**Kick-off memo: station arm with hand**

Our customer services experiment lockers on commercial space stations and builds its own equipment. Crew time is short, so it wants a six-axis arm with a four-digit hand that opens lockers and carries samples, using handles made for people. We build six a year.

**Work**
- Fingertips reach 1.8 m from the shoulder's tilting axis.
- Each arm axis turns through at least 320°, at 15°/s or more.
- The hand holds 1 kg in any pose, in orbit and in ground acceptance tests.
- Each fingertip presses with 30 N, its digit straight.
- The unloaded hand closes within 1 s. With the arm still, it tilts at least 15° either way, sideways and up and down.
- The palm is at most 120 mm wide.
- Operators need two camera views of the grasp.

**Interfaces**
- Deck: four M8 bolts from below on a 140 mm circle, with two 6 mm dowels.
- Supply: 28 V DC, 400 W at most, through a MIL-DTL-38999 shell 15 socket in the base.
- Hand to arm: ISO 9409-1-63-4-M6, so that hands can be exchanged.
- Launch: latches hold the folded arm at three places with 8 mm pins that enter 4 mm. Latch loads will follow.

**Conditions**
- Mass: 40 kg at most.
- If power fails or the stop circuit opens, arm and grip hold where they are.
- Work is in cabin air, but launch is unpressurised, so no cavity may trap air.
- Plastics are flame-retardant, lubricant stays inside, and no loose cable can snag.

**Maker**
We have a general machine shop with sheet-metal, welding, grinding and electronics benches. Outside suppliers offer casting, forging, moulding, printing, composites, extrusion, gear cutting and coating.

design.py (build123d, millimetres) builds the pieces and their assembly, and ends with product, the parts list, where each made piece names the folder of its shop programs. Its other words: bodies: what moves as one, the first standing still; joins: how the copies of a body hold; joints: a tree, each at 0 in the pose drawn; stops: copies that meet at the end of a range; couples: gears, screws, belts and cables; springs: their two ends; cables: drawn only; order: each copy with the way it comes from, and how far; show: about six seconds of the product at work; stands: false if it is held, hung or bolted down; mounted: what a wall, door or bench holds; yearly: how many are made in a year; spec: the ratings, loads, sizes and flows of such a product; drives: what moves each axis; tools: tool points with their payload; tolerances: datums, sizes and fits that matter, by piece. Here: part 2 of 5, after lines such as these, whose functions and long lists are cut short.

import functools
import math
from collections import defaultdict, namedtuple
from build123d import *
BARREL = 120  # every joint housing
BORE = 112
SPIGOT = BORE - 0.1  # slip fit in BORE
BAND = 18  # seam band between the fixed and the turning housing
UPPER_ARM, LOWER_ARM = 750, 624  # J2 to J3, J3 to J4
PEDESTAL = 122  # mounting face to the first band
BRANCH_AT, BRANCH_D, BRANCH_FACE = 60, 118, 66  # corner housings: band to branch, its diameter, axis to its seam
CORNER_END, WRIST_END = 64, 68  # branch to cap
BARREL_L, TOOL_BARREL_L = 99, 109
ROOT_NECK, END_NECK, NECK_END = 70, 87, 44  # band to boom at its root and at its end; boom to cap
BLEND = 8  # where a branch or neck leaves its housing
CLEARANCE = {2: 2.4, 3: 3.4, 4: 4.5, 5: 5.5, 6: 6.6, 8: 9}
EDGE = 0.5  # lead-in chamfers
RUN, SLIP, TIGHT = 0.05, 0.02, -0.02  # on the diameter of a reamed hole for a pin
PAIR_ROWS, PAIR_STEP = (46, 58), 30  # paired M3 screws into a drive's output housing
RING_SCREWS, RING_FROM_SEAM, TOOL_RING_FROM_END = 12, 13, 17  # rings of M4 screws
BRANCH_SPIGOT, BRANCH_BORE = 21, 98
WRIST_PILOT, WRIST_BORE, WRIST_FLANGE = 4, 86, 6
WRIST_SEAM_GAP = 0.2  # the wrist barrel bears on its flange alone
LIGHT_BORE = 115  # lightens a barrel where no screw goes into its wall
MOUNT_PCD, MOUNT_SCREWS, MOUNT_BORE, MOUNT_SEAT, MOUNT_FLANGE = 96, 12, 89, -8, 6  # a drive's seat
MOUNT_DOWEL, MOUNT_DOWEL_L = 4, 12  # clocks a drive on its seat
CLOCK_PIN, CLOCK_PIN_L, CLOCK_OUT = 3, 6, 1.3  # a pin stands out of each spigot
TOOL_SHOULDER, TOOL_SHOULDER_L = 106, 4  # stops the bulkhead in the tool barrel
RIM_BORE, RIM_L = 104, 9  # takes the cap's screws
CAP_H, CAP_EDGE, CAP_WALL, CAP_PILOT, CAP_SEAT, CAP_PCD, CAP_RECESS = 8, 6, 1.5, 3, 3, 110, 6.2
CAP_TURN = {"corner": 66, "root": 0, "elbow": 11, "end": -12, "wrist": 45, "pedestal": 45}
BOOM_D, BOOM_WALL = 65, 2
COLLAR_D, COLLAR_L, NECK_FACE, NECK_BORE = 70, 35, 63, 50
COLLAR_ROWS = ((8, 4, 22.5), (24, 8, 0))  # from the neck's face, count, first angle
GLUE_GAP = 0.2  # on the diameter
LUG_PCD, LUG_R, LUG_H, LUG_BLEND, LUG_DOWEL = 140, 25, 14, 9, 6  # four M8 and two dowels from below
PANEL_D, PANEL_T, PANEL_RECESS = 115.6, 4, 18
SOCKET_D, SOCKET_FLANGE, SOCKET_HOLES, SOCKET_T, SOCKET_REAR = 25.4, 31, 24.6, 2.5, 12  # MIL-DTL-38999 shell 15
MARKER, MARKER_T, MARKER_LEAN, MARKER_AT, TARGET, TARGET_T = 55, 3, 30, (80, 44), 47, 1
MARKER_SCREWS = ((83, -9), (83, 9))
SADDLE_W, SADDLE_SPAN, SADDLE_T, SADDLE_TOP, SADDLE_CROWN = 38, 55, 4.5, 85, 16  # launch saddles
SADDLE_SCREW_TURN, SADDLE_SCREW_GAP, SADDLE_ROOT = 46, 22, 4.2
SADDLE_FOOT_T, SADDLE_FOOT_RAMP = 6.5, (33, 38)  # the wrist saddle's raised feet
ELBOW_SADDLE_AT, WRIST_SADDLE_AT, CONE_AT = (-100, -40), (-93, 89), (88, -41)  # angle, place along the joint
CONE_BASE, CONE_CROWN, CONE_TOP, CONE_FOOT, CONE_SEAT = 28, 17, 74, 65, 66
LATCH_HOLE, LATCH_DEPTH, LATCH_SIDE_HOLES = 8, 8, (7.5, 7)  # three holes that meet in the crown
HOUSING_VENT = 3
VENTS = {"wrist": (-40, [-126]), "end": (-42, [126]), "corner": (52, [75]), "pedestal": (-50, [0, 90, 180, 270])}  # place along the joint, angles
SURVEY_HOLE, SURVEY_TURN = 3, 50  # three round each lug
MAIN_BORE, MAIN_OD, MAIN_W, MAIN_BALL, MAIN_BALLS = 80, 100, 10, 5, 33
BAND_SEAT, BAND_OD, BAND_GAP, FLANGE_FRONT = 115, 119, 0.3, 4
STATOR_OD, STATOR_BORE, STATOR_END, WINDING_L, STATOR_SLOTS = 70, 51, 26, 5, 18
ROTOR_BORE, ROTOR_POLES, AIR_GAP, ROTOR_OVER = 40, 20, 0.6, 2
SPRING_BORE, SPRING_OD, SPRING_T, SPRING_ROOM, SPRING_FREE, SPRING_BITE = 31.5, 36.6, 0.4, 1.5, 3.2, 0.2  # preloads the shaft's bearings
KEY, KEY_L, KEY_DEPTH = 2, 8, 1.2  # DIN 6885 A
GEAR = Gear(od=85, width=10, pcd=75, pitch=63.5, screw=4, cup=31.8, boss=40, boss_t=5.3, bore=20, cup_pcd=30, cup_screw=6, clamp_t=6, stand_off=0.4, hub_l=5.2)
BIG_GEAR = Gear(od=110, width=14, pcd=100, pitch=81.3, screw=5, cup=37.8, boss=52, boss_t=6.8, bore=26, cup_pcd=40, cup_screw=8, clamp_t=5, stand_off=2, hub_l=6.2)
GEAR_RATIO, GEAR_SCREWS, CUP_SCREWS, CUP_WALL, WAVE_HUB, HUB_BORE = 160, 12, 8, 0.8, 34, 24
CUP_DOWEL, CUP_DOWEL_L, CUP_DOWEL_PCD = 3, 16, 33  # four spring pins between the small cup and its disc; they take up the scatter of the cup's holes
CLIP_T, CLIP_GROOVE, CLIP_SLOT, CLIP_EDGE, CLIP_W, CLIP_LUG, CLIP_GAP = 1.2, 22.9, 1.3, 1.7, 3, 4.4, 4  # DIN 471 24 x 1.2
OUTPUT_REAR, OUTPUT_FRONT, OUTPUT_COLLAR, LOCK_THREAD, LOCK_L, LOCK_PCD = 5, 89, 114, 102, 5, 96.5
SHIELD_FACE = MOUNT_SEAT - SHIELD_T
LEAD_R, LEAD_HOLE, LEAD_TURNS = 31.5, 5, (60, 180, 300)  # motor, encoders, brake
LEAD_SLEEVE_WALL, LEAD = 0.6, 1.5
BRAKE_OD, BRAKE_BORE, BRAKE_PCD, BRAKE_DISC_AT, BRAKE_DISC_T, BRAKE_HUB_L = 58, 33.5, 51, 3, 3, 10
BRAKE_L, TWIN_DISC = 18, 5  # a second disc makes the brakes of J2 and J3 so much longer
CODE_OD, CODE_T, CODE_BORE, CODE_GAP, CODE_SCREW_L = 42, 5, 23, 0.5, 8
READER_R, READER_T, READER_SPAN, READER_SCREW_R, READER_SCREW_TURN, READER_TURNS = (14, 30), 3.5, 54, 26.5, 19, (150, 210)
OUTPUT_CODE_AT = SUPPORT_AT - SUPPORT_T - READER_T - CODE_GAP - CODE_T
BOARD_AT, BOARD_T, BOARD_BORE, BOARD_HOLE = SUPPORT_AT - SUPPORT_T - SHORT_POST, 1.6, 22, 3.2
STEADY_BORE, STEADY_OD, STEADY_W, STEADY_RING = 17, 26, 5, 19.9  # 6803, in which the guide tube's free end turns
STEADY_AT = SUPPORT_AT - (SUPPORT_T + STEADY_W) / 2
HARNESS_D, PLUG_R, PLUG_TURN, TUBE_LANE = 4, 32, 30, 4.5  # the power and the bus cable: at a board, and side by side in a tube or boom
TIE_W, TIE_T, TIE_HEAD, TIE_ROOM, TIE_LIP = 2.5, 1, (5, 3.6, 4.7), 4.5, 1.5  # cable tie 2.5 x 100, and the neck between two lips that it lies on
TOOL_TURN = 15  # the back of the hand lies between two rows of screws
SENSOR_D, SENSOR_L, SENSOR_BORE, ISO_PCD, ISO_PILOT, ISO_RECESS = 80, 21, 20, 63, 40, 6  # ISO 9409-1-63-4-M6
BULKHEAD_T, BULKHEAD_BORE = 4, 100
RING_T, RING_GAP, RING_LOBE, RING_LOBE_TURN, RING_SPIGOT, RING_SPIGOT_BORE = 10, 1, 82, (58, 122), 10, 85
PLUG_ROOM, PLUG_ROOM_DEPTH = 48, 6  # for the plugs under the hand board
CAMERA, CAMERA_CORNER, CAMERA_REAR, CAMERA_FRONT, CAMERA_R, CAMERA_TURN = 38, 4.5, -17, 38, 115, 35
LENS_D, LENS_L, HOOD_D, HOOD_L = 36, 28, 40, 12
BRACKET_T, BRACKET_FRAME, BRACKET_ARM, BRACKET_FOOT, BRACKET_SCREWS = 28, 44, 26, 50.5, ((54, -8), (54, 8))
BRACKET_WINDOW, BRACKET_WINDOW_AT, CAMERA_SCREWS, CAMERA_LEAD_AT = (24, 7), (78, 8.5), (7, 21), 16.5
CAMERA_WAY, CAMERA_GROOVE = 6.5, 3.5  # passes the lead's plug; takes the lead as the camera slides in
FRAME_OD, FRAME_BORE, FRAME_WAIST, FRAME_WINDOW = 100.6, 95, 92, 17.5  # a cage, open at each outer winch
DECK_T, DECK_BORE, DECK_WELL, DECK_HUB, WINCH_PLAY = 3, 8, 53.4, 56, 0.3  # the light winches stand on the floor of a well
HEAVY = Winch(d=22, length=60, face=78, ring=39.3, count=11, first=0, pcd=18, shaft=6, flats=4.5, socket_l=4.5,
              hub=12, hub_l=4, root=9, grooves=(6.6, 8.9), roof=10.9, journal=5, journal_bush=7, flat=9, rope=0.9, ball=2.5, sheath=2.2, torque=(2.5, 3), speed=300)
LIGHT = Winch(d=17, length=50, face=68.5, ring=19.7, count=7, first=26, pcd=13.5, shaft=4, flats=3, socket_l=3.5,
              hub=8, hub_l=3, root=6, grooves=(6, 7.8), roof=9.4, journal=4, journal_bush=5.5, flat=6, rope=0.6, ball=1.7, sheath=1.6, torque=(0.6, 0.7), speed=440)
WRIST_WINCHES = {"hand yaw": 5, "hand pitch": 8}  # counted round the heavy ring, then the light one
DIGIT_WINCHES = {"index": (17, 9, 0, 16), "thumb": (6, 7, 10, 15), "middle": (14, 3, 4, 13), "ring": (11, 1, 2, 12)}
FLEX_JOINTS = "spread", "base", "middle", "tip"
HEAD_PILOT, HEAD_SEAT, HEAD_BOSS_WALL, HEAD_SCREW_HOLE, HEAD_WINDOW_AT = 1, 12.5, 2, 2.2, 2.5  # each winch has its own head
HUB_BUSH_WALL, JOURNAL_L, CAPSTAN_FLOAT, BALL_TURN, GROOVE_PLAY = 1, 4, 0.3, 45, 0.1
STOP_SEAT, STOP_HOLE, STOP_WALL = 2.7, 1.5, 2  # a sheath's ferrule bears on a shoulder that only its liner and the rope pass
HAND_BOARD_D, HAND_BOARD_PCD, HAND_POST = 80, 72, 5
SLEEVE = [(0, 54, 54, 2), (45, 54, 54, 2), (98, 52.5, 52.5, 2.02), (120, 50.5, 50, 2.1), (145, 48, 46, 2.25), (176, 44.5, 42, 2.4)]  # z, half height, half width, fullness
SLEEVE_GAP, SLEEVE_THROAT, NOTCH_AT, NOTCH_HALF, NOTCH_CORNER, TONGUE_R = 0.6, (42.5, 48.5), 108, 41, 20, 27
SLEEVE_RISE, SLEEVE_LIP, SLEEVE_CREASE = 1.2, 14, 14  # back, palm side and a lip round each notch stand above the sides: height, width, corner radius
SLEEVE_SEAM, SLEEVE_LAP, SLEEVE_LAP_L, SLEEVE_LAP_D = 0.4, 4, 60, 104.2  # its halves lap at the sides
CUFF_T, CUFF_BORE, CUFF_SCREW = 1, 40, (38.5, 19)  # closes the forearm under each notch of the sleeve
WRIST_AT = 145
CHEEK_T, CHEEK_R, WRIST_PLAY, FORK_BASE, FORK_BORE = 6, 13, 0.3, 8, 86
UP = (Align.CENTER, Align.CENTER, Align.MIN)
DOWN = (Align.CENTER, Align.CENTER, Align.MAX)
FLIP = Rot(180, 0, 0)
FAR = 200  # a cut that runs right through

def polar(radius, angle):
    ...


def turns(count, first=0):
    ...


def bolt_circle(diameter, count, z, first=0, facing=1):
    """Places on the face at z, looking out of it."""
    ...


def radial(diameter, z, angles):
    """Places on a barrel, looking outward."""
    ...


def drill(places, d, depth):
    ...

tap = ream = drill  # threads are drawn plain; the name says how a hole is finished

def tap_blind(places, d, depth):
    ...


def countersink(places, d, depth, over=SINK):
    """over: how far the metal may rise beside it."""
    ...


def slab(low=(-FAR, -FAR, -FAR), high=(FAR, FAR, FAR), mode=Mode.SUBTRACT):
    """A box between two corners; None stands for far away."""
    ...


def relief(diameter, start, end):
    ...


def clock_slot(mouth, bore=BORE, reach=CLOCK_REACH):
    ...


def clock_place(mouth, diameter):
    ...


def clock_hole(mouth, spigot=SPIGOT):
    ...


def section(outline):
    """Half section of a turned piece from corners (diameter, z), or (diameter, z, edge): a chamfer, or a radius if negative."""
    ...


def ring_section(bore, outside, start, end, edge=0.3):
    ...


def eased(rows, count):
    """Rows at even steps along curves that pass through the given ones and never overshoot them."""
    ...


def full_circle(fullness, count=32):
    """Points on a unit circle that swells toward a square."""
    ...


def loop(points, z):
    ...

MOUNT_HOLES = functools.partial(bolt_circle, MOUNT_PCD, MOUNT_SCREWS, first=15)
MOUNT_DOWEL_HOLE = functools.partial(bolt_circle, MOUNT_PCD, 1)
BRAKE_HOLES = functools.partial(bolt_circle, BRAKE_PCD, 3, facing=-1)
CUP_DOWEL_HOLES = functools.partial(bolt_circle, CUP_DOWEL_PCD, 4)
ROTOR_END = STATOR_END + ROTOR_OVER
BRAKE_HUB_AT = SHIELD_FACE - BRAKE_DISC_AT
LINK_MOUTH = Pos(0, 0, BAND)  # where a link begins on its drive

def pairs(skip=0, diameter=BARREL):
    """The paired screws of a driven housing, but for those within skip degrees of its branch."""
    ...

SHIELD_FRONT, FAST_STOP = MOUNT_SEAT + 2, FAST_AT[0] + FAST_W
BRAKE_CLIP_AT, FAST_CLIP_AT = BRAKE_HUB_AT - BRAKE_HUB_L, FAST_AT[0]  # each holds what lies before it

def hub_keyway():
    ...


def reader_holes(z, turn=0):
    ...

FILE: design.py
def make_blade_tie():
    """Round both cables and the blade between them."""
    with BuildPart() as tie:
        with BuildSketch():
            for grown, mode in ((TIE_T, Mode.ADD), (0, Mode.SUBTRACT)):
                SlotCenterToCenter(2 * TUBE_LANE, HARNESS_D + 2 * grown, rotation=90, mode=mode)
        extrude(amount=TIE_W / 2, both=True)
        with Locations(Rot(0, 0, 90) * Pos(0, HARNESS_D / 2 + TIE_T, EDGE)):
            Box(*TIE_HEAD, align=(Align.CENTER, Align.MIN, Align.CENTER))
    return tie.part


def make_stator(length):
    rear = STATOR_END - length
    with BuildPart() as stack:
        revolve(section(ring_section(STATOR_BORE, STATOR_OD, rear, STATOR_END, EDGE)), Axis.Z)
        with Locations((0, 0, rear)), PolarLocations(STATOR_BORE / 2, STATOR_SLOTS):
            Box(2.4, 1.2, length, align=UP, mode=Mode.SUBTRACT)  # slot mouths
    return stack.part


def make_windings(length):
    with BuildPart() as windings:
        for start, way in ((STATOR_END - length, -1), (STATOR_END, 1)):
            tip = start + way * WINDING_L
            revolve(section([(STATOR_BORE + 2.6, start), (STATOR_OD - 4, start), (STATOR_OD - 4, tip, 1.5), (STATOR_BORE + 2.6, tip, 1.5)]), Axis.Z)
    return windings.part


def make_rotor(length):
    with BuildPart() as rotor:
        revolve(section(ring_section(ROTOR_BORE, STATOR_BORE - 2 * AIR_GAP, STATOR_END - length - ROTOR_OVER, ROTOR_END, EDGE)), Axis.Z)
        with PolarLocations(STATOR_BORE / 2 - AIR_GAP, ROTOR_POLES):
            Box(5, 0.5, FAR, mode=Mode.SUBTRACT)  # between the magnets
    return rotor.part


def circular_spline(gear):
    """The parts of a gear set have z = 0 at the cup's open end."""
    with BuildPart() as ring:
        revolve(section(ring_section(gear.pitch + 0.1, gear.od, 0, gear.width, 0.8)), Axis.Z)
        drill(bolt_circle(gear.pcd, GEAR_SCREWS, gear.width), CLEARANCE[gear.screw], gear.width)
    return ring.part


def flexspline(gear):
    outside, floor, inner_face = gear.pitch - 0.4, gear.cup - gear.stand_off, gear.cup - gear.boss_t
    inside = outside - 2.4
    with BuildPart() as cup:
        revolve(section([(inside, 0), (outside, 0), (outside, gear.width), (inside + 2 * CUP_WALL, gear.width + 1), (inside + 2 * CUP_WALL, floor, 3), (gear.boss, floor),
                         (gear.boss, gear.cup), (gear.bore, gear.cup, EDGE), (gear.bore, inner_face), (gear.boss, inner_face), (gear.boss, floor - CUP_WALL),
                         (inside, floor - CUP_WALL, 2.5)]), Axis.Z)
        drill(bolt_circle(gear.cup_pcd, CUP_SCREWS, gear.cup, first=22.5), CLEARANCE[gear.cup_screw], gear.boss_t)
        if gear is GEAR:
            ream(CUP_DOWEL_HOLES(gear.cup), CUP_DOWEL + TIGHT, gear.boss_t)
    return cup.part


def wave_generator(gear):
    outside, race, front = gear.pitch - 3.2, 0.82 * gear.pitch, gear.width
    with BuildPart() as plug:
        revolve(section([(HUB_BORE, -gear.hub_l), (WAVE_HUB, -gear.hub_l, EDGE), (WAVE_HUB, 0.3), (outside, 0.3), (outside, front, EDGE), (race + 3.6, front),
                         (race + 3.6, front - 3), (race - 3.6, front - 3), (race - 3.6, front), (HUB_BORE, front)]), Axis.Z)
        hub_keyway()
    return plug.part


def make_circular_spline():
    return circular_spline(GEAR)


def make_flexspline():
    return flexspline(GEAR)


def make_wave_generator():
    return wave_generator(GEAR)


def make_shoulder_circular_spline():
    return circular_spline(BIG_GEAR)


def make_shoulder_flexspline():
    return flexspline(BIG_GEAR)


def make_shoulder_wave_generator():
    return wave_generator(BIG_GEAR)


def make_circlip(groove):
    inner = groove / 2
    with BuildPart() as clip:
        with BuildSketch():
            with Locations((0, 0.2 * CLIP_W)):
                Circle(inner + 0.8 * CLIP_W)
            Rectangle(3 * CLIP_GAP, FAR, align=(Align.CENTER, Align.MAX))  # lugs
            Circle(inner + CLIP_LUG, mode=Mode.INTERSECT)
            Circle(inner, mode=Mode.SUBTRACT)
            Rectangle(CLIP_GAP, FAR, align=(Align.CENTER, Align.MAX), mode=Mode.SUBTRACT)
        extrude(amount=CLIP_T)
        drill([Pos(side * CLIP_GAP, -inner - 1.5, CLIP_T) for side in (-1, 1)], 2, CLIP_T)  # for the pliers
    return clip.part


MAIN_PITCH = (MAIN_BORE + MAIN_OD) / 2


def race(bore, outside):
    with BuildPart() as ring:
        revolve(section(ring_section(bore, outside, 0, MAIN_W, EDGE)), Axis.Z)
        with Locations((0, 0, MAIN_W / 2)):
            Torus(MAIN_PITCH / 2, 0.52 * MAIN_BALL, mode=Mode.SUBTRACT)
    return ring.part


def make_main_inner_ring():
    return race(MAIN_BORE, MAIN_PITCH - 0.6 * MAIN_BALL)


def make_main_outer_ring():
    return race(MAIN_PITCH + 0.6 * MAIN_BALL, MAIN_OD)


def make_main_balls():
    with BuildPart() as balls:
        revolve(section(ring_section(MAIN_PITCH - 1.8, MAIN_PITCH + 1.8, MAIN_W / 2 - 1, MAIN_W / 2 + 3)), Axis.Z)  # cage
        with Locations((0, 0, MAIN_W / 2)), PolarLocations(MAIN_PITCH / 2, MAIN_BALLS):
            Sphere(MAIN_BALL / 2)
    return balls.part


def ball_row(bore, outside, width, play=0, mode=Mode.ADD):
    with Locations((0, 0, width / 2)):
        Torus((bore + outside) / 4, (outside - bore) / 7 + play, mode=mode)


def make_inner_ring(bore, land, outside, width):
    with BuildPart() as ring:
        revolve(section([(bore, 0, 0.3), (land, 0), (land, width), (bore, width, 0.3)]), Axis.Z)
        ball_row(bore, outside, width, 0.05, Mode.SUBTRACT)
    return ring.part


def make_outer_ring(bore, land, outside, width):
    """With the balls and shields."""
    with BuildPart() as ring:
        revolve(section([(land + 0.4, 0), (outside, 0, 0.3), (outside, width, 0.3), (land + 0.4, width)]), Axis.Z)
        ball_row(bore, outside, width)
    return ring.part


def make_wave_spring():
    """Three waves and a gap, pressed down from its free height; its crests stand a little into the bearing and its seat."""
    middle = (SPRING_ROOM - SPRING_T) / 2
    swing = middle + SPRING_BITE
    rims = [Edge.make_spline([Vector(*polar(d / 2, a), middle + polar(swing, 3 * a)[1]) for a in range(5, 360, 10)]) for d in (SPRING_BORE, SPRING_OD)]
    with BuildPart() as spring:
        add(Solid.extrude(Face.make_surface_from_curves(*rims), (0, 0, SPRING_T)))
    return spring.part


def brake_discs(count):
    """The rear and the front face of each."""
    return [(BRAKE_HUB_AT - k * TWIN_DISC - BRAKE_DISC_T, BRAKE_HUB_AT - k * TWIN_DISC) for k in range(count)]


def make_brake_body(discs):
    """Its front face also holds the rear bearing's outer ring."""
    rear = SHIELD_FACE - BRAKE_L - (discs - 1) * TWIN_DISC
    with BuildPart() as body:
        revolve(section(ring_section(BRAKE_BORE, BRAKE_OD, rear, SHIELD_FACE)), Axis.Z)
        for start, end in brake_discs(discs):
            relief(BRAKE_PCD - 5, start - 0.1, end + 0.1)
        drill(BRAKE_HOLES(rear), 3.2, SHIELD_FACE - rear)
    return body.part


def make_brake_disc(discs):
    with BuildPart() as disc:
        revolve(section([(HUB_BORE, BRAKE_CLIP_AT), (HUB_BORE + 6, BRAKE_CLIP_AT), (HUB_BORE + 6, BRAKE_HUB_AT), (HUB_BORE, BRAKE_HUB_AT, 0.3)]), Axis.Z)
        for start, end in brake_discs(discs):
            revolve(section([(HUB_BORE + 6, start), (BRAKE_PCD - 6, start), (BRAKE_PCD - 6, end), (HUB_BORE + 6, end)]), Axis.Z)
        hub_keyway()
    return disc.part


def make_key():
    with BuildPart() as key:
        with BuildSketch():
            SlotOverall(KEY_L, KEY)
        extrude(amount=KEY)
    return key.part


def plain_bush(bore, outside, length, edge=0.2):
    with BuildPart() as bush:
        revolve(section(ring_section(bore, outside, 0, length, edge)), Axis.Z)
    return bush.part


def lead_sleeve(hole, length):
    """Lines a hole that a lead passes."""
    return plain_bush(hole - 2 * LEAD_SLEEVE_WALL, hole - 0.05, length)


def make_lead_bush():
    return lead_sleeve(LEAD_HOLE, SHIELD_FRONT - SHIELD_FACE)


CODE_SCREW = functools.partial(radial, z=CODE_T / 2, angles=[LEAD_TURNS[0]])


def make_motor_code_ring():
    with BuildPart() as ring:
        revolve(section(ring_section(CODE_BORE, CODE_OD, 0, CODE_T)), Axis.Z)
        tap(CODE_SCREW(CODE_OD), 3, CODE_OD / 2)
    return ring.part


def make_output_code_ring():
    """Its nose stops on the bearing, which sets the reader's gap."""
    nose = STEADY_AT - OUTPUT_CODE_AT
    with BuildPart() as ring:
        revolve(section([(STEADY_BORE, 0, 0.3), (CODE_OD, 0, 0.3), (CODE_OD, CODE_T, 0.3), (STEADY_RING, CODE_T), (STEADY_RING, nose), (STEADY_BORE, nose, 0.3)]), Axis.Z)
        tap(CODE_SCREW(CODE_OD), 3, CODE_OD / 2)
    return ring.part


def make_reader():
    with BuildPart() as reader:
        with BuildSketch():
            Circle(READER_R[1])
            Circle(READER_R[0], mode=Mode.SUBTRACT)
            Polygon((0, 0), polar(BARREL, -READER_SPAN / 2), polar(BARREL, READER_SPAN / 2), align=None, mode=Mode.INTERSECT)
        extrude(amount=READER_T)
        drill(reader_holes(READER_T), CLEARANCE[2], READER_T)
    return reader.part


# ================================================================ housings of the arm; z is the joint's axis, x the branch or boom
def rim(end, way):
    """The inside of a housing's end that takes a cap; way is 1 where the cap lies toward +z."""
    ramp = 0 if way < 0 else (BORE - RIM_BORE) / 2
    return [(RIM_BORE, end, EDGE), (RIM_BORE, end - way * RIM_L), (BORE, end - way * (RIM_L + ramp))]


def drive_seat():
    """The inside of a housing that a drive is screwed into, toward the band."""
    return [(BORE, MOUNT_SEAT - MOUNT_FLANGE), (MOUNT_BORE, MOUNT_SEAT - MOUNT_FLANGE, EDGE), (MOUNT_BORE, MOUNT_SEAT, EDGE), (BORE, MOUNT_SEAT), (BORE, 0, EDGE)]


def drive_seat_holes():
    drill(MOUNT_HOLES(MOUNT_SEAT), CLEARANCE[4], MOUNT_FLANGE)
    ream(MOUNT_DOWEL_HOLE(MOUNT_SEAT), MOUNT_DOWEL + SLIP, MOUNT_FLANGE)


def driven_inside(end):
    return [*rim(end, 1), (BORE, BAND, EDGE)]


def driving_inside(end):
    return [*rim(end, -1), *drive_seat()]


def room(inside):
    """The hollow that an inside outline leaves."""
    (first, first_z, _), (last, last_z, _) = inside[0], inside[-1]
    way = math.copysign(EDGE, last_z - first_z)
    return section([(0, first_z), (first + 2 * EDGE, first_z), (first, first_z + way), *inside[1:-1], (last, last_z - way), (last + 2 * EDGE, last_z), (0, last_z)])


def cap_holes(end, way, kind):
    return bolt_circle(CAP_PCD, 4, end, CAP_TURN[kind], way)


def vents(kind):
    drill(radial(BARREL + 4, *VENTS[kind]), HOUSING_VENT, 7)


def along_x(z, x=0):
    """Frame of a branch: its z runs along the housing's x."""
    return Pos(x, 0, z) * Rot(0, 90, 0)


def tee(start, end, branch_at, branch_d, face):
    """A barrel from start to end, with a blended branch that ends at x = face."""
    with BuildPart() as body:
        with Locations((0, 0, branch_at)):
            Cylinder(BARREL / 2, 2 * FAR, rotation=(0, 0, 180))
        with Locations(along_x(branch_at)):
            Cylinder(branch_d / 2, FAR, align=UP)
        fillet([e for e in body.edges() if e.geom_type not in (GeomType.CIRCLE, GeomType.LINE)], BLEND)
        with Locations((face, 0, start)):
            Box(FAR, FAR, end - start, align=(Align.MAX, Align.CENTER, Align.MIN), mode=Mode.INTERSECT)
    return body.part


def stub(frame, diameter, length):
    """A spigot with its lead-in, standing on frame."""
    with BuildPart() as spigot:
        with Locations(frame):
            Cylinder(diameter / 2, length, align=UP)
        chamfer(spigot.faces().sort_by(Axis.X)[-1].edges(), 1)
    return spigot.part


CORNER_BRANCH = BAND + BRANCH_AT
CORNER_CAP = CORNER_BRANCH + CORNER_END
CORNER_SKIP, ROOT_SKIP = 90, 60
CORNER_SCREWS = pairs(CORNER_SKIP) + radial(BARREL, PAIR_ROWS[0], (PAIR_STEP - CORNER_SKIP, CORNER_SKIP - PAIR_STEP))  # two more stand beside the branch
PLUG_L = 4  # set screws shut the output housing's holes that lie behind the branch, so that the gear's grease stays in
CORNER_PLUGS = [plugged for plugged, hole in zip(pairs(diameter=SPIGOT - 2 * EDGE), pairs()) if all(hole.position != screw.position for screw in CORNER_SCREWS)]
CORNER = along_x(CORNER_BRANCH, BRANCH_FACE + BARREL_L) * Rot(0, 0, 180)  # the next joint
BARREL_MOUTH = Pos(0, 0, -BARREL_L)


def make_corner_housing():
    seam = along_x(CORNER_BRANCH, BRANCH_FACE)
    with BuildPart() as housing:
        add(tee(BAND, CORNER_CAP, CORNER_BRANCH, BRANCH_D, BRANCH_FACE))
        add(stub(seam, SPIGOT, BRANCH_SPIGOT))
        revolve(room(driven_inside(CORNER_CAP)), Axis.Z, mode=Mode.SUBTRACT)
        drill([seam * Pos(0, 0, BRANCH_SPIGOT)], BRANCH_BORE, BRANCH_FACE + BRANCH_SPIGOT)
        tap([seam * p for p in radial(SPIGOT, RING_FROM_SEAM, turns(RING_SCREWS))], 4, (SPIGOT - BRANCH_BORE) / 2 + 1)
        clock_slot(LINK_MOUTH)
        clock_hole(CORNER * BARREL_MOUTH)
        countersink(CORNER_SCREWS, 3, 5, over=0.5)
        vents("corner")
        tap_blind(cap_holes(CORNER_CAP, 1, "corner"), 3, 6)
    return housing.part


WRIST_CAP = -BRANCH_AT - WRIST_END


def make_wrist_housing():
    seam = along_x(-BRANCH_AT, BRANCH_FACE)
    with BuildPart() as housing:
        add(tee(WRIST_CAP, 0, -BRANCH_AT, BRANCH_D, BRANCH_FACE))
        add(stub(seam, SPIGOT, WRIST_PILOT))
        revolve(room(driving_inside(WRIST_CAP)), Axis.Z, mode=Mode.SUBTRACT)
        drill([seam * Pos(0, 0, WRIST_PILOT)], WRIST_BORE, BRANCH_FACE + WRIST_PILOT)
        tap_blind([seam * p for p in MOUNT_HOLES(WRIST_PILOT)], 4, 11.5)
        ream([seam * p for p in MOUNT_DOWEL_HOLE(WRIST_PILOT)], MOUNT_DOWEL + TIGHT, MOUNT_DOWEL_L - WRIST_FLANGE)
        drive_seat_holes()
        tap_blind(cap_holes(WRIST_CAP, -1, "wrist"), 3, 6)
        vents("wrist")
    return housing.part


NECK_SPIGOT = BOOM_D - 2 * BOOM_WALL - GLUE_GAP
ROOT_BOOM = BAND + ROOT_NECK
ROOT_CAP, END_CAP = ROOT_BOOM + NECK_END, -END_NECK - NECK_END


def collar_holes(diameter):
    return [place for z, count, first in COLLAR_ROWS for place in radial(diameter, z, turns(count, first))]


def boom_housing(start, end, boom_at, inside):
    neck = along_x(boom_at, NECK_FACE)
    with BuildPart() as housing:
        add(tee(start, end, boom_at, COLLAR_D, NECK_FACE))
        add(stub(neck, NECK_SPIGOT, COLLAR_L))
        revolve(room(inside), Axis.Z, mode=Mode.SUBTRACT)
        drill([neck * Pos(0, 0, COLLAR_L)], NECK_BORE, NECK_FACE + COLLAR_L)
        tap([neck * p for p in collar_holes(NECK_SPIGOT)], 3, (NECK_SPIGOT - NECK_BORE) / 2 + 1)
    return housing.part


def make_root_housing():
    with BuildPart() as housing:
        add(boom_housing(BAND, ROOT_CAP, ROOT_BOOM, driven_inside(ROOT_CAP)))
        clock_slot(LINK_MOUTH)
        countersink(pairs(ROOT_SKIP), 3, 5)
        tap_blind(cap_holes(ROOT_CAP, 1, "root"), 3, 6)
    return housing.part


def fitting(turn, z):
    """Frame of a launch fitting on its housing: x points away from the joint's axis."""
    return Rot(0, 0, turn) * Pos(0, 0, z)


def saddle_holes(diameter):
    return [place for side in (-1, 1) for place in radial(diameter, side * SADDLE_SCREW_GAP / 2, (-SADDLE_SCREW_TURN, SADDLE_SCREW_TURN))]


def cone_hole(x):
    return [Pos(x, 0, 0) * Rot(0, 90, 0)]


def end_housing(kind):
    with BuildPart() as housing:
        add(boom_housing(END_CAP, 0, -END_NECK, driving_inside(END_CAP)))
        drive_seat_holes()
        tap_blind(cap_holes(END_CAP, -1, kind), 3, 6)
    return housing.part


def make_elbow_housing():
    with BuildPart() as housing:
        add(end_housing("elbow"))
        tap([fitting(*ELBOW_SADDLE_AT) * p for p in saddle_holes(BARREL)], 3, 5)
    return housing.part


def make_end_housing():
    with BuildPart() as housing:
        add(end_housing("end"))
        tap([fitting(*CONE_AT) * p for p in cone_hole(BARREL / 2)], 4, 5)
        vents("end")
    return housing.part


DRIVE_BARREL = [(BORE, -BARREL_L, EDGE), *drive_seat(), (BARREL, 0, 0.3), (BARREL, -BARREL_L, EDGE)]
DRIVE_BARREL_RING = radial(BARREL, RING_FROM_SEAM - BARREL_L, turns(RING_SCREWS))
DRIVE_BARREL_RELIEF = BRANCH_SPIGOT + 1 - BARREL_L, MOUNT_SEAT - MOUNT_FLANGE


def make_drive_barrel():
    with BuildPart() as barrel:
        revolve(section(DRIVE_BARREL), Axis.Z)
        relief(LIGHT_BORE, *DRIVE_BARREL_RELIEF)
        clock_slot(BARREL_MOUTH)
        countersink(DRIVE_BARREL_RING, 4, 5)
        drive_seat_holes()
    return barrel.part


WRIST_SEAM = BAND + BARREL_L
WRIST_SEAT, WRIST_RIM = WRIST_SEAM - WRIST_PILOT, WRIST_SEAM - WRIST_SEAM_GAP
WRIST_BARREL = [(BORE, BAND, EDGE), (BARREL, BAND, 0.3), (BARREL, WRIST_RIM, EDGE), (BORE, WRIST_RIM, EDGE), (BORE, WRIST_SEAT), (WRIST_BORE, WRIST_SEAT, EDGE),
                (WRIST_BORE, WRIST_SEAT - WRIST_FLANGE, EDGE), (BORE, WRIST_SEAT - WRIST_FLANGE)]


def make_wrist_barrel():
    with BuildPart() as barrel:
        revolve(section(WRIST_BARREL), Axis.Z)
        clock_slot(LINK_MOUTH)
        countersink(pairs(), 3, 5)
        drill(MOUNT_HOLES(WRIST_SEAT), CLEARANCE[4], WRIST_FLANGE)
        ream(MOUNT_DOWEL_HOLE(WRIST_SEAT, 180), MOUNT_DOWEL + SLIP, WRIST_FLANGE)
        tap([fitting(*WRIST_SADDLE_AT) * p for p in saddle_holes(BARREL)], 4, 5)
    return barrel.part


TOOL_END = BAND + TOOL_BARREL_L
TOOL_MOUTH = Pos(0, 0, TOOL_END) * FLIP
TOOL_SEAT = TOOL_END + RING_GAP - SENSOR_L - BULKHEAD_T
TOOL_BARREL = [(BORE, BAND, EDGE), (BARREL, BAND, EDGE), (BARREL, TOOL_END, EDGE), (BORE, TOOL_END, EDGE), (BORE, TOOL_SEAT), (TOOL_SHOULDER, TOOL_SEAT, 0.3),
               (TOOL_SHOULDER, TOOL_SEAT - TOOL_SHOULDER_L, 0.3), (BORE, TOOL_SEAT - TOOL_SHOULDER_L)]
TOOL_BARREL_RELIEF = PAIR_ROWS[1] + 6, OUTPUT_FRONT - 6
TOOL_RING_HOLES = functools.partial(radial, z=TOOL_END - TOOL_RING_FROM_END, angles=turns(RING_SCREWS))


def make_tool_barrel():
    with BuildPart() as barrel:
        revolve(section(TOOL_BARREL), Axis.Z)
        clock_slot(LINK_MOUTH)
        clock_slot(TOOL_MOUTH)
        relief(LIGHT_BORE, *TOOL_BARREL_RELIEF)
        countersink(pairs(), 3, 5)
        countersink(TOOL_RING_HOLES(BARREL), 4, 5)
    return barrel.part


CAP = [(0, CAP_H), (0, CAP_H - CAP_WALL), (RIM_BORE - 2 * CAP_WALL - 1, CAP_H - CAP_WALL), (RIM_BORE - 2 * CAP_WALL - 1, -CAP_PILOT, 0.3), (RIM_BORE - 0.2, -CAP_PILOT, EDGE),
       (RIM_BORE - 0.2, 0), (BARREL, 0), (BARREL, CAP_H, -CAP_EDGE)]


def make_cap():
    with BuildPart() as cap:
        revolve(section(CAP), Axis.Z)
        drill(bolt_circle(CAP_PCD, 4, CAP_H), CLEARANCE[3], CAP_H)
        drill(bolt_circle(CAP_PCD, 4, CAP_H), CAP_RECESS, CAP_H - CAP_SEAT)
    return cap.part

def make_boom(reach):
    """Between two joints that lie reach apart; the origin is on the first neck's face."""
    length = reach - 2 * NECK_FACE
    with BuildPart() as boom:
        with BuildSketch(Plane.XY.offset(EDGE)):
            Circle(BOOM_D / 2)
            Circle(BOOM_D / 2 - BOOM_WALL, mode=Mode.SUBTRACT)
        extrude(amount=length - 2 * EDGE)
        for end in (Location(), Pos(0, 0, length) * boom_end(reach)):
            drill([end * p for p in collar_holes(BOOM_D)], CLEARANCE[3], BOOM_WALL + 1)
    return boom.part


def boom_end(reach):
    """The upper boom's housings face opposite ways, the lower boom's the same way."""
    return Rot(0, 180, 0) if reach == UPPER_ARM else FLIP


def make_upper_boom():
    return make_boom(UPPER_ARM)


def make_lower_boom():
    return make_boom(LOWER_ARM)


COLLAR = ring_section(BOOM_D + GLUE_GAP, COLLAR_D, 0, COLLAR_L, EDGE)


def make_collar():
    with BuildPart() as collar:
        revolve(section(COLLAR), Axis.Z)
        countersink(collar_holes(COLLAR_D), 3, 4)
    return collar.part


# ---------------------------------------------------------------- pedestal
FLOOR = -PEDESTAL
PANEL_SEAT = FLOOR + PANEL_RECESS
LUG_REACH = LUG_PCD + 2 * LUG_R
PEDESTAL_SECTION = [(PANEL_D + 0.4, FLOOR, EDGE), (PANEL_D + 0.4, PANEL_SEAT), *driving_inside(PANEL_SEAT), (BARREL, 0, 0.3), (BARREL, FLOOR + LUG_H),
                    (LUG_REACH + 2, FLOOR + LUG_H), (LUG_REACH + 2, FLOOR)]
MARKER_HOLES = [Pos(x, y, 0) for x, y in MARKER_SCREWS]
MARKER_SEAT = 5  # screw head to the top of the lug


def make_pedestal():
    with BuildPart() as pedestal:
        with BuildSketch(Plane.XY.offset(FLOOR)) as foot:
            Circle(BARREL / 2)
            for turn in (0, 90):
                SlotCenterToCenter(LUG_PCD, 2 * LUG_R, rotation=turn)
            fillet([v for v in foot.vertices() if abs(math.hypot(v.X, v.Y) - BARREL / 2) < 0.01 and abs(v.X * v.Y) > 1], LUG_BLEND)
        extrude(amount=LUG_H)
        with Locations((0, 0, FLOOR + LUG_H)):
            Cylinder(BARREL / 2, PEDESTAL - LUG_H, align=UP)
        revolve(section(PEDESTAL_SECTION), Axis.Z, mode=Mode.INTERSECT)
        tap(bolt_circle(LUG_PCD, 4, FLOOR + LUG_H), 8, LUG_H)
        ream([Rot(0, 0, a) * Pos(LUG_PCD / 2 - 3, LUG_R - 9, FLOOR) * FLIP for a in (0, 180)], LUG_DOWEL, 9)
        for turn in turns(4):
            under = [Rot(0, 0, turn) * Pos(0, 0, FLOOR) * p * FLIP for p in MARKER_HOLES]
            drill(under, CLEARANCE[3], LUG_H)
            drill(under, CAP_RECESS, LUG_H - MARKER_SEAT)
        for lug in bolt_circle(LUG_PCD, 4, FLOOR + LUG_H / 2):
            outward = math.degrees(math.atan2(lug.position.Y, lug.position.X))
            drill([lug * p for p in radial(2 * LUG_R, 0, [outward + k * SURVEY_TURN for k in (-1, 0, 1)])], SURVEY_HOLE, 5)
        vents("pedestal")
        drive_seat_holes()
        tap_blind(cap_holes(PANEL_SEAT, -1, "pedestal"), 3, 6)
    return pedestal.part


def socket_holes(z):
    return [Pos(x * SOCKET_HOLES / 2, y * SOCKET_HOLES / 2, z) for x in (-1, 1) for y in (-1, 1)]


def make_connector_panel():
    with BuildPart() as panel:
        with BuildSketch():
            Circle(PANEL_D / 2)
            Circle(SOCKET_D / 2 + 0.4, mode=Mode.SUBTRACT)
        extrude(amount=PANEL_T)
        drill(bolt_circle(CAP_PCD, 4, PANEL_T), 3.2, PANEL_T)
        tap(socket_holes(PANEL_T), 3, PANEL_T)
    return panel.part


def make_base_socket():
    with BuildPart() as socket:
        with BuildSketch():
            RectangleRounded(SOCKET_FLANGE, SOCKET_FLANGE, 2)
        extrude(amount=SOCKET_T)
        revolve(section([(0, -SOCKET_REAR), (SOCKET_D - 2, -SOCKET_REAR, 1), (SOCKET_D - 2, 0), (SOCKET_D, 0), (SOCKET_D, 13, EDGE), (SOCKET_D - 4, 13), (SOCKET_D - 4, 5), (0, 5)]), Axis.Z)
        drill(socket_holes(SOCKET_T), 3.2, SOCKET_T)
    return socket.part


MARKER_FACE = Pos(MARKER_AT[0], 0, MARKER_AT[1] - LUG_H) * Rot(0, 90 - MARKER_LEAN, 0)
INSERT_D, INSERT_L = 4, 6  # M3 heat-set insert


def make_marker_stand():
    """A leaning plate on a buttress that stands on a lug and hugs the pedestal."""
    with BuildPart() as stand:
        for z, nose, half in ((0, LUG_PCD / 2 + LUG_R - 2, LUG_R - 2), (MARKER_AT[1] + 4, BARREL / 2 + 9, LUG_R - 8)):
            with BuildSketch(Plane.XY.offset(z)):
                with Locations((nose - 2 * half, 0)):
                    SlotOverall(4 * half, 2 * half)
        loft()
        with Locations(MARKER_FACE):
            Box(FAR, FAR, FAR, align=UP, mode=Mode.SUBTRACT)
            Box(MARKER, MARKER, MARKER_T, align=DOWN)
            Box(TARGET + 0.4, TARGET + 0.4, TARGET_T, align=DOWN, mode=Mode.SUBTRACT)
        Cylinder(BARREL / 2 + 0.3, FAR, mode=Mode.SUBTRACT)
        drill([Pos(LUG_PCD / 2, 0, 0) * FLIP], 11, 10)  # room for the end of the M8 bolt
        drill([p * FLIP for p in MARKER_HOLES], INSERT_D, INSERT_L + 2)
    return stand.part


def make_marker_target():
    with BuildPart() as target:
        with BuildSketch():
            RectangleRounded(TARGET, TARGET, 1)
        extrude(amount=TARGET_T)
    return target.part


# ---------------------------------------------------------------- launch fittings; x points away from the joint's axis
SADDLE_R = BARREL / 2 + SADDLE_T
SADDLE_SHOULDER = 66  # where the crown's sides begin to lean in


def crown_sides(half, foot, crown, top):
    """Leans the two ends of a fitting in, from foot to top."""
    with BuildSketch(Plane.XZ) as side:
        Polygon((0, -half), (foot, -half), (top, -crown), (top, crown), (foot, half), (0, half), align=None)
    extrude(side.sketch, BARREL, both=True, mode=Mode.INTERSECT)


def saddle(flank, ramp=None):
    """A strap round the barrel with a crown for the launch latch; flank is one side of the crown, and raised feet begin with a ramp between two angles."""
    with BuildPart() as body:
        with BuildSketch():
            if ramp:
                (x0, y0), (x1, y1) = polar(SADDLE_R - 0.5, ramp[0]), polar(SADDLE_FOOT_R + 0.5, ramp[1])
                Circle(SADDLE_FOOT_R)
                Polygon((x0, -y0), (x1, -y1), (FAR, 0), (x1, y1), (x0, y0), align=None, mode=Mode.SUBTRACT)
            Circle(SADDLE_R)
            Polygon(*[(x, -y) for x, y in flank], *flank[::-1], align=None)
            Circle(BARREL / 2, mode=Mode.SUBTRACT)
            Polygon((0, 0), polar(FAR, -SADDLE_SPAN), polar(FAR, SADDLE_SPAN), align=None, mode=Mode.INTERSECT)
            if roots := [v for v in vertices() if abs(math.hypot(v.X, v.Y) - SADDLE_R) < 0.01 and abs(v.Y) < polar(SADDLE_R, SADDLE_FOOT_RAMP[1])[1]]:
                fillet(roots, SADDLE_ROOT)
        extrude(amount=SADDLE_W / 2, both=True)
        crown_sides(SADDLE_W / 2, SADDLE_SHOULDER, SADDLE_CROWN / 2, SADDLE_TOP)
        drill(cone_hole(SADDLE_TOP), LATCH_HOLE, LATCH_DEPTH)
        drill([Pos(SADDLE_TOP - LATCH_DEPTH, 0, SADDLE_W)], LATCH_SIDE_HOLES[0], FAR)
        drill([Pos(SADDLE_TOP - LATCH_DEPTH, BARREL, 0) * Rot(-90, 0, 0)], LATCH_SIDE_HOLES[1], 2 * BARREL)
    return body.part


def make_elbow_saddle():
    tangent = math.degrees(math.atan2(SADDLE_CROWN / 2, SADDLE_TOP) + math.acos(SADDLE_R / math.hypot(SADDLE_TOP, SADDLE_CROWN / 2)))
    with BuildPart() as body:
        add(saddle([polar(SADDLE_R - 0.5, tangent - 7), (SADDLE_TOP, SADDLE_CROWN / 2)]))
        countersink(saddle_holes(2 * SADDLE_R), 3, SADDLE_T + 1)
    return body.part


SADDLE_FOOT_R = BARREL / 2 + SADDLE_FOOT_T


def make_wrist_saddle():
    with BuildPart() as body:
        add(saddle([(BARREL / 2 - 2, SADDLE_W / 2), (SADDLE_SHOULDER, SADDLE_W / 2), (SADDLE_TOP, SADDLE_CROWN / 2)], SADDLE_FOOT_RAMP))
        countersink(saddle_holes(2 * SADDLE_FOOT_R), 4, SADDLE_FOOT_T + 1)
    return body.part


def make_launch_cone():
    """Its hollow foot keeps it from turning about its one screw."""
    half, crown = CONE_BASE / 2, CONE_CROWN / 2
    with BuildPart() as cone:
        with BuildSketch():
            Polygon((0, -half), (CONE_FOOT, -half), (CONE_TOP, -crown), (CONE_TOP, crown), (CONE_FOOT, half), (0, half), align=None)
            Circle(BARREL / 2, mode=Mode.SUBTRACT)
        extrude(amount=half, both=True)
        crown_sides(half, CONE_FOOT, crown, CONE_TOP)
        drill(cone_hole(CONE_TOP), CLEARANCE[4], CONE_TOP - BARREL / 2 + 1)
        drill(cone_hole(CONE_TOP), LATCH_HOLE, CONE_TOP - CONE_SEAT)
    return cone.part


# ================================================================ tool end; z = 0 at the tool ring's face
TOOL_FACE = TOOL_END + RING_GAP + RING_T
SENSOR_AT = -RING_T - SENSOR_L
ISO_HOLES = functools.partial(bolt_circle, ISO_PCD, 4, first=45)
SENSOR_HOLES = functools.partial(bolt_circle, ISO_PCD, 4, first=0, facing=-1)
ISO_DOWEL = [Pos(ISO_PCD / 2, 0, -RING_T)]
IN_BARREL = Pos(0, 0, -TOOL_FACE) * Rot(0, 0, -TOOL_TURN)  # the tool barrel's frame
BULKHEAD_FRONT = -RING_T - RING_GAP
BULKHEAD_REAR = SENSOR_AT - BULKHEAD_T
BULKHEAD = [(SENSOR_BORE + 4, BULKHEAD_REAR, 1), (SPIGOT, BULKHEAD_REAR, 1), (SPIGOT, BULKHEAD_FRONT, EDGE), (BULKHEAD_BORE, BULKHEAD_FRONT, EDGE), (BULKHEAD_BORE, SENSOR_AT + 1),
            (SENSOR_D + 0.1, SENSOR_AT + 1, 0.3), (SENSOR_D + 0.1, SENSOR_AT), (SENSOR_BORE + 4, SENSOR_AT, EDGE)]


def make_bulkhead():
    with BuildPart() as bulkhead:
        revolve(section(BULKHEAD), Axis.Z)
        clock_hole(IN_BARREL * TOOL_MOUTH)
        tap([IN_BARREL * p for p in TOOL_RING_HOLES(SPIGOT)], 4, (SPIGOT - BULKHEAD_BORE) / 2 + 1)
        drill(SENSOR_HOLES(BULKHEAD_REAR), CLEARANCE[6], BULKHEAD_T)
    return bulkhead.part


def make_force_sensor():
    with BuildPart() as sensor:
        revolve(section([(SENSOR_BORE, SENSOR_AT), (SENSOR_D, SENSOR_AT, EDGE), (SENSOR_D, -RING_T, EDGE), (ISO_PILOT, -RING_T, EDGE), (ISO_PILOT, -RING_T - ISO_RECESS), (SENSOR_BORE, -RING_T - ISO_RECESS)]), Axis.Z)
        drill(ISO_HOLES(-RING_T), 6, 10)
        drill(SENSOR_HOLES(SENSOR_AT), 6, 10)
        drill(ISO_DOWEL, 6.02, 7)
    return sensor.part


FRAME_SPIGOT = FRAME_BORE - 0.1
CAMERA_FRAMES = [Rot(0, 0, side * CAMERA_TURN) for side in (-1, 1)]
HAND_POST_HOLES = functools.partial(bolt_circle, HAND_BOARD_PCD, 3, first=60)
LEG_TURNS = turns(HEAVY.count, HEAVY.first + 180 / HEAVY.count)  # the frame's legs and posts stand between the outer winches
PINNED_LEGS = 1, 5, 9  # two lie behind the cameras' brackets, where no screw could go in
FOOT_MOUTHS = [Rot(0, 0, LEG_TURNS[k]) for k in PINNED_LEGS]
FOOT_HOLES = functools.partial(radial, z=RING_SPIGOT / 2, angles=[a for k, a in enumerate(LEG_TURNS) if k not in PINNED_LEGS])
ISO_SEAT, BRACKET_SEAT = -6.5, -5.5  # where the screw heads bear


def bracket_holes(z):
    return [Pos(x, y, z) * FLIP for x, y in BRACKET_SCREWS]


def make_tool_ring():
    with BuildPart() as ring:
        with BuildSketch():
            Circle(RING_LOBE)
            Polygon((0, 0), *(polar(FAR, a) for a in RING_LOBE_TURN), align=None, mode=Mode.INTERSECT)
            Circle(BAND_OD / 2)
            fillet([v for v in vertices() if v.Y > 1], 7)
        extrude(amount=-RING_T)
        revolve(section([(RING_SPIGOT_BORE, 0), (FRAME_SPIGOT, 0), (FRAME_SPIGOT, RING_SPIGOT), (RING_SPIGOT_BORE, RING_SPIGOT)]), Axis.Z)
        with Locations((0, 0, -RING_T)):
            Cylinder(ISO_PILOT / 2 - 0.05, 2, align=DOWN)
        Cylinder(SENSOR_BORE / 2, FAR, mode=Mode.SUBTRACT)
        relief(PLUG_ROOM, -PLUG_ROOM_DEPTH, 0)
        drill(ISO_HOLES(0), CLEARANCE[6], RING_T)
        drill(ISO_HOLES(0), 11, -ISO_SEAT)
        ream([p * FLIP for p in ISO_DOWEL], 6 + TIGHT, RING_T)
        tap(HAND_POST_HOLES(0), 3, RING_T)
        tap(FOOT_HOLES(FRAME_SPIGOT), 3, (FRAME_SPIGOT - RING_SPIGOT_BORE) / 2 + 1)
        ream([clock_place(mouth, FRAME_SPIGOT) for mouth in FOOT_MOUTHS], CLOCK_PIN + TIGHT, (FRAME_SPIGOT - RING_SPIGOT_BORE) / 2 + 1)
        for frame in CAMERA_FRAMES:
            drill([frame * p for p in bracket_holes(-RING_T)], CLEARANCE[4], RING_T)
            drill([frame * p for p in bracket_holes(-RING_T)], 7.5, RING_T + BRACKET_SEAT)
    return ring.part


SMALL_LEAD_HOLE, SMALL_BUSH_L = 4, 5  # for the lead of the palm sensor


def camera_holes(width):
    return [Pos(CAMERA_R, width / 2, z) * Rot(-90, 0, 0) for z in CAMERA_SCREWS]


def make_camera_bracket():
    with BuildPart() as bracket:
        with BuildSketch():
            with Locations((CAMERA_R, 0)):
                RectangleRounded(BRACKET_FRAME, BRACKET_FRAME, 2)
            with Locations((BRACKET_FOOT, 0)):
                Rectangle(CAMERA_R - BRACKET_FOOT, BRACKET_ARM, align=(Align.MIN, Align.CENTER))
            fillet([v for v in vertices() if abs(v.Y) < BRACKET_ARM / 2 + 0.1 and v.X > BRACKET_FOOT + 1], 4.3)
            with Locations((CAMERA_R, 0)):
                RectangleRounded(CAMERA + 0.3, CAMERA + 0.3, CAMERA_CORNER, mode=Mode.SUBTRACT)
        extrude(amount=BRACKET_T)
        with BuildSketch(Plane.XZ), Locations(BRACKET_WINDOW_AT):
            SlotOverall(*BRACKET_WINDOW)
        extrude(amount=BRACKET_ARM, both=True, mode=Mode.SUBTRACT)
        tap_blind(bracket_holes(0), 4, 8)
        countersink(camera_holes(BRACKET_FRAME), 3, 4)
        with BuildSketch(Plane.XY.offset(CAMERA_LEAD_AT)), Locations((CAMERA_R - CAMERA / 2, 0)):
            SlotOverall(2 * CAMERA_GROOVE + 1, CAMERA_WAY)
        extrude(amount=BRACKET_T, mode=Mode.SUBTRACT)
        drill([Pos(BRACKET_FOOT, 0, CAMERA_LEAD_AT) * Rot(0, -90, 0)], CAMERA_WAY, CAMERA_R - BRACKET_FOOT)
    return bracket.part


def make_camera():
    with BuildPart() as camera:
        with BuildSketch(Plane.XY.offset(CAMERA_REAR)), Locations((CAMERA_R, 0)):
            RectangleRounded(CAMERA, CAMERA, CAMERA_CORNER)
        extrude(amount=CAMERA_FRONT - CAMERA_REAR)
        drill(camera_holes(CAMERA), 3, 6)
    with BuildPart() as lens:
        hood = LENS_L + HOOD_L
        revolve(section([(0, 0), (LENS_D, 0), (LENS_D, LENS_L - 2), (HOOD_D, LENS_L), (HOOD_D, hood, EDGE), (HOOD_D - 3, hood), (HOOD_D - 10, hood - 5), (0, hood - 3)]), Axis.Z)
    with BuildPart() as unit:
        add(camera.part)
        with Locations((CAMERA_R, 0, CAMERA_FRONT)):
            add(lens.part)
    return unit.part


DECK, WELL_FLOOR = HEAVY.face + DECK_T, LIGHT.face + DECK_T
FORK_AT = DECK + HEAVY.roof + JOURNAL_L + 2 * CAPSTAN_FLOAT
FRAME_L = FORK_AT + FORK_BASE
FOREARM_FRAME = [(FRAME_BORE, 0, EDGE), (FRAME_OD, 0, 0.3), (FRAME_OD, FRAME_L, 0.3), (FRAME_BORE, FRAME_L, EDGE), (FRAME_BORE, FORK_AT), (FRAME_WAIST, FORK_AT),
                 (FRAME_WAIST, DECK), (DECK_WELL, DECK), (DECK_WELL, WELL_FLOOR), (DECK_BORE, WELL_FLOOR), (DECK_BORE, LIGHT.face), (FRAME_WAIST, LIGHT.face),
                 (FRAME_WAIST, RING_SPIGOT + 1), (FRAME_BORE, RING_SPIGOT + 1)]
FORK_MOUTH = Rot(0, 0, LEG_TURNS[PINNED_LEGS[1]]) * Pos(0, 0, FRAME_L) * FLIP
FORK_HOLES = functools.partial(radial, z=FORK_AT + FORK_BASE / 2, angles=[a for k, a in enumerate(LEG_TURNS) if k != PINNED_LEGS[1]])
WINCH_TURNS = [a for winch in (HEAVY, LIGHT) for a in turns(winch.count, winch.first)]
WINCH_SIZES = HEAVY.count * [HEAVY] + LIGHT.count * [LIGHT]
WINCH_SEATS = [Rot(0, 0, a) * Pos(winch.ring, 0, winch.face + DECK_T) for winch, a in zip(WINCH_SIZES, WINCH_TURNS)]  # on the deck; x points outward
WINCH_OF = WRIST_WINCHES | {f"{digit} {part}": k for digit, winches in DIGIT_WINCHES.items() for part, k in zip(FLEX_JOINTS, winches)}


def sleeve_holes(diameter):
    return [place for z in (35, 55) for place in radial(diameter, z, [LEG_TURNS[1]])]


def hatch_holes(diameter):
    return radial(diameter, 40, (LEG_TURNS[4], LEG_TURNS[6]))


def winch_holes(winch, z):
    return [Pos(0, side * winch.pcd / 2, z) for side in (-1, 1)]


def winch_pilot(winch):
    """One bore in deck and head takes a winch's pilot and the bush before it."""
    return winch.hub + 2 * HUB_BUSH_WALL


def make_forearm_frame():
    with BuildPart() as frame:
        revolve(section(FOREARM_FRAME), Axis.Z)
        for start, end in ((0, HEAVY.face), (DECK, FRAME_L)):
            with BuildSketch(Plane.XY.offset(start)):
                Circle(FRAME_WAIST / 2)
                Circle(DECK_HUB / 2, mode=Mode.SUBTRACT)
                with PolarLocations(HEAVY.ring, HEAVY.count, HEAVY.first):
                    Circle((HEAVY.d + WINCH_PLAY) / 2)
                    Rectangle(HEAVY.d, FRAME_WINDOW, align=(Align.MIN, Align.CENTER))
            extrude(amount=end - start, mode=Mode.SUBTRACT)
        for mouth in (*FOOT_MOUTHS, FORK_MOUTH):
            clock_slot(mouth, FRAME_BORE, FRAME_OD - FRAME_BORE)
        for winch, seat in zip(WINCH_SIZES, WINCH_SEATS):
            ream([seat], winch_pilot(winch) + SLIP, DECK_T)
            drill([seat * hole for hole in winch_holes(winch, 0)], HEAD_SCREW_HOLE, DECK_T)
        countersink(FOOT_HOLES(FRAME_OD) + FORK_HOLES(FRAME_OD), 3, 4)
        tap(sleeve_holes(FRAME_OD) + hatch_holes(FRAME_OD), 3, 5)
    return frame.part


def make_small_lead_bush():
    return lead_sleeve(SMALL_LEAD_HOLE, SMALL_BUSH_L)


WINCH_NOSE, CAPSTAN_AT = DECK_T + HEAD_PILOT, HEAD_PILOT + CAPSTAN_FLOAT


def make_winch_case(winch):
    d, waist, pilot = winch.d, -winch.length / 2, winch_pilot(winch) - RUN
    with BuildPart() as case:
        revolve(section([(0, -winch.length), (d, -winch.length, EDGE), (d, waist, 0.2), (d - 0.6, waist), (d - 0.6, waist + 1), (d, waist + 1), (d, 0, 0.3),
                         (pilot, 0), (pilot, WINCH_NOSE, 0.2), (winch.shaft + 0.06, WINCH_NOSE), (winch.shaft + 0.06, -6.1), (0, -6.1)]), Axis.Z)
        drill(winch_holes(winch, 0), 2, 6)
    return case.part


def make_winch_shaft(winch):
    end = WINCH_NOSE + winch.socket_l
    with BuildPart() as shaft:
        revolve(section([(0, -6), (winch.shaft, -6), (winch.shaft, end, 0.2), (0, end)]), Axis.Z)
        slab(low=(winch.flats / 2, None, WINCH_NOSE))
        slab((None, None, WINCH_NOSE), (-winch.flats / 2, None, None))
    return shaft.part


def pitch_radius(root, winch):
    return (root + winch.rope) / 2


def capstan_section(winch):
    hub, journal, top = winch.hub - 0.03, winch.journal - 0.03, winch.roof - CAPSTAN_FLOAT
    return [(0, CAPSTAN_AT), (hub, CAPSTAN_AT, 0.3), (hub, top, 0.2), (journal, top), (journal, winch.roof + JOURNAL_L, 0.3), (0, winch.roof + JOURNAL_L)]


def capstan_grooves(winch):
    """The flanks of each rope's own groove."""
    half = (winch.rope + GROOVE_PLAY) / 2
    return [(z - half, z + half) for z in winch.grooves]


def capstan_drum(winch):
    """Turns less than once; each rope's swaged ball lies in a pocket across its groove. It floats on the flats of its shaft, which so bears no side load."""
    with BuildPart() as drum:
        revolve(section(capstan_section(winch)), Axis.Z)
        for rear, front in capstan_grooves(winch):
            revolve(section([(winch.root, rear), (BARREL, rear), (BARREL, front), (winch.root, front)]), Axis.Z, mode=Mode.SUBTRACT)
        with BuildSketch(Plane.XY.offset(CAPSTAN_AT)):
            Circle(winch.shaft / 2 + 0.1)
            Rectangle(winch.flats + 0.15, winch.hub, mode=Mode.INTERSECT)
            fillet(vertices(), 0.8)
        extrude(amount=winch.socket_l, mode=Mode.SUBTRACT)
        for side, z in zip((-1, 1), winch.grooves):
            drill(radial(winch.hub, z, [-side * BALL_TURN]), winch.ball, winch.ball)
    return drum.part


def make_capstan():
    return capstan_drum(HEAVY)


def make_light_capstan():
    return capstan_drum(LIGHT)


def head_section(winch):
    """The room round the capstan is too close for a slack rope to leave its groove."""
    outside, boss, top = winch.d - 0.2, winch.journal_bush + 2 * HEAD_BOSS_WALL, winch.roof + JOURNAL_L
    bush, room, journal, shoulder = winch_pilot(winch) + TIGHT, winch.hub + 2 * CAPSTAN_FLOAT, winch.journal_bush + TIGHT, HEAD_PILOT + winch.hub_l
    return [(bush, 0, 0.2), (outside, 0, 0.2), (outside, HEAD_SEAT, 0.2), (boss, HEAD_SEAT), (boss, top, 0.2), (journal, top, 0.2), (journal, winch.roof), (room, winch.roof),
            (room, shoulder), (bush, shoulder)]


def head_stop(winch, side):
    """The floor of a sheath's seat; it looks inward, along a tangent to its groove."""
    return Pos(-winch_pilot(winch) / 2 - CAPSTAN_FLOAT, side * pitch_radius(winch.root, winch), winch.grooves[side > 0]) * Rot(0, -90, 0)


def capstan_head(winch):
    """Carries both bearings of a capstan and both its sheaths, so that each axis is strung on its own; the ropes' balls go in through the window."""
    with BuildPart() as head:
        revolve(section(head_section(winch)), Axis.Z)
        slab(low=(winch.flat, None, None))
        slab((HEAD_WINDOW_AT, None, HEAD_PILOT + winch.hub_l - CAPSTAN_FLOAT), (None, None, winch.roof))
        drill(winch_holes(winch, HEAD_SEAT), HEAD_SCREW_HOLE, HEAD_SEAT)
        for side in (-1, 1):
            floor = head_stop(winch, side)
            mouth = winch.d / 2 + floor.position.X
            drill([floor * Pos(0, 0, mouth)], STOP_SEAT, mouth)
            drill([floor * Pos(0, 0, mouth)], STOP_HOLE, winch.d / 2)
    return head.part


def make_winch_head():
    return capstan_head(HEAVY)


def make_light_winch_head():
    return capstan_head(LIGHT)


def make_hub_bush(winch):
    return plain_bush(winch.hub + 0.02, winch_pilot(winch), winch.hub_l)


def make_journal_bush(winch):
    return plain_bush(winch.journal + 0.02, winch.journal_bush, JOURNAL_L)


def make_hand_board():
    with BuildPart() as board:
        with BuildSketch():
            Circle(HAND_BOARD_D / 2)
        extrude(amount=BOARD_T)
        drill(HAND_POST_HOLES(BOARD_T), BOARD_HOLE, BOARD_T)
    return board.part


SLEEVE_SEAT = 2 * SLEEVE[0][1] - 2  # where its screws' heads lie


def sleeve_loft(rise):
    return Solid.make_loft([loop([((high + rise) * x, (wide + rise) * y) for x, y in full_circle(full)], z).outer_wire() for z, high, wide, full in eased(SLEEVE, 12)])


@functools.cache
def sleeve_shell():
    with BuildPart() as sleeve:
        add(sleeve_loft(SLEEVE_RISE))
        with BuildSketch(Plane.XZ), Locations((0, NOTCH_AT - SLEEVE_LIP)):
            RectangleRounded(2 * NOTCH_HALF, FAR, SLEEVE_CREASE, align=(Align.CENTER, Align.MAX))
        extrude(amount=BARREL, both=True, mode=Mode.SUBTRACT)
        add(sleeve_loft(0))
        with BuildSketch(Plane.XZ), Locations((0, NOTCH_AT)):
            RectangleRounded(2 * NOTCH_HALF, FAR, NOTCH_CORNER, align=(Align.CENTER, Align.MIN))
        extrude(amount=BARREL, both=True, mode=Mode.SUBTRACT)
        with BuildSketch(Plane.YZ):  # the tongues over the wrist
            with Locations((0, WRIST_AT + 1)):
                Circle(TONGUE_R)
            flank = polar(TONGUE_R, 28)
            Polygon((-BARREL, -1), (BARREL, -1), (flank[0] + 45, WRIST_AT + 1 + flank[1] - 85), (flank[0], WRIST_AT + 1 + flank[1]), (-flank[0], WRIST_AT + 1 + flank[1]),
                    (-flank[0] - 45, WRIST_AT + 1 + flank[1] - 85), align=None)
        extrude(amount=BARREL, both=True, mode=Mode.INTERSECT)
        relief(FRAME_OD + SLEEVE_GAP, -1, FRAME_L + CUFF_T)
        for z, size in ((FRAME_L + CUFF_T, 2 * [(FRAME_OD + SLEEVE_GAP) / 2]), (FRAME_L + 8, SLEEVE_THROAT)):
            with BuildSketch(Plane.XY.offset(z)):
                Ellipse(*size)
        loft(mode=Mode.SUBTRACT)
        with BuildSketch(Plane.XY.offset(FRAME_L + 8)):
            Ellipse(*SLEEVE_THROAT)
        extrude(amount=BARREL, mode=Mode.SUBTRACT)
    return sleeve.part


def make_sleeve():
    """The half on the back of the hand; both halves come off with the hand in place."""
    with BuildPart() as sleeve:
        add(sleeve_shell())
        slab(high=(SLEEVE_SEAM / 2, None, None))
        with BuildSketch():
            Circle(SLEEVE_LAP_D / 2)
            Circle((FRAME_OD + SLEEVE_GAP) / 2, mode=Mode.SUBTRACT)
            Rectangle(2 * SLEEVE_LAP, FAR, mode=Mode.INTERSECT)
        extrude(amount=SLEEVE_LAP_L)
        with Locations(*CAMERA_FRAMES):
            Box(BARREL, BRACKET_ARM + 0.8, 2 * BRACKET_T + 0.8, align=(Align.MIN, Align.CENTER, Align.CENTER), mode=Mode.SUBTRACT)
        countersink(sleeve_holes(SLEEVE_SEAT), 3, 6)
    return sleeve.part
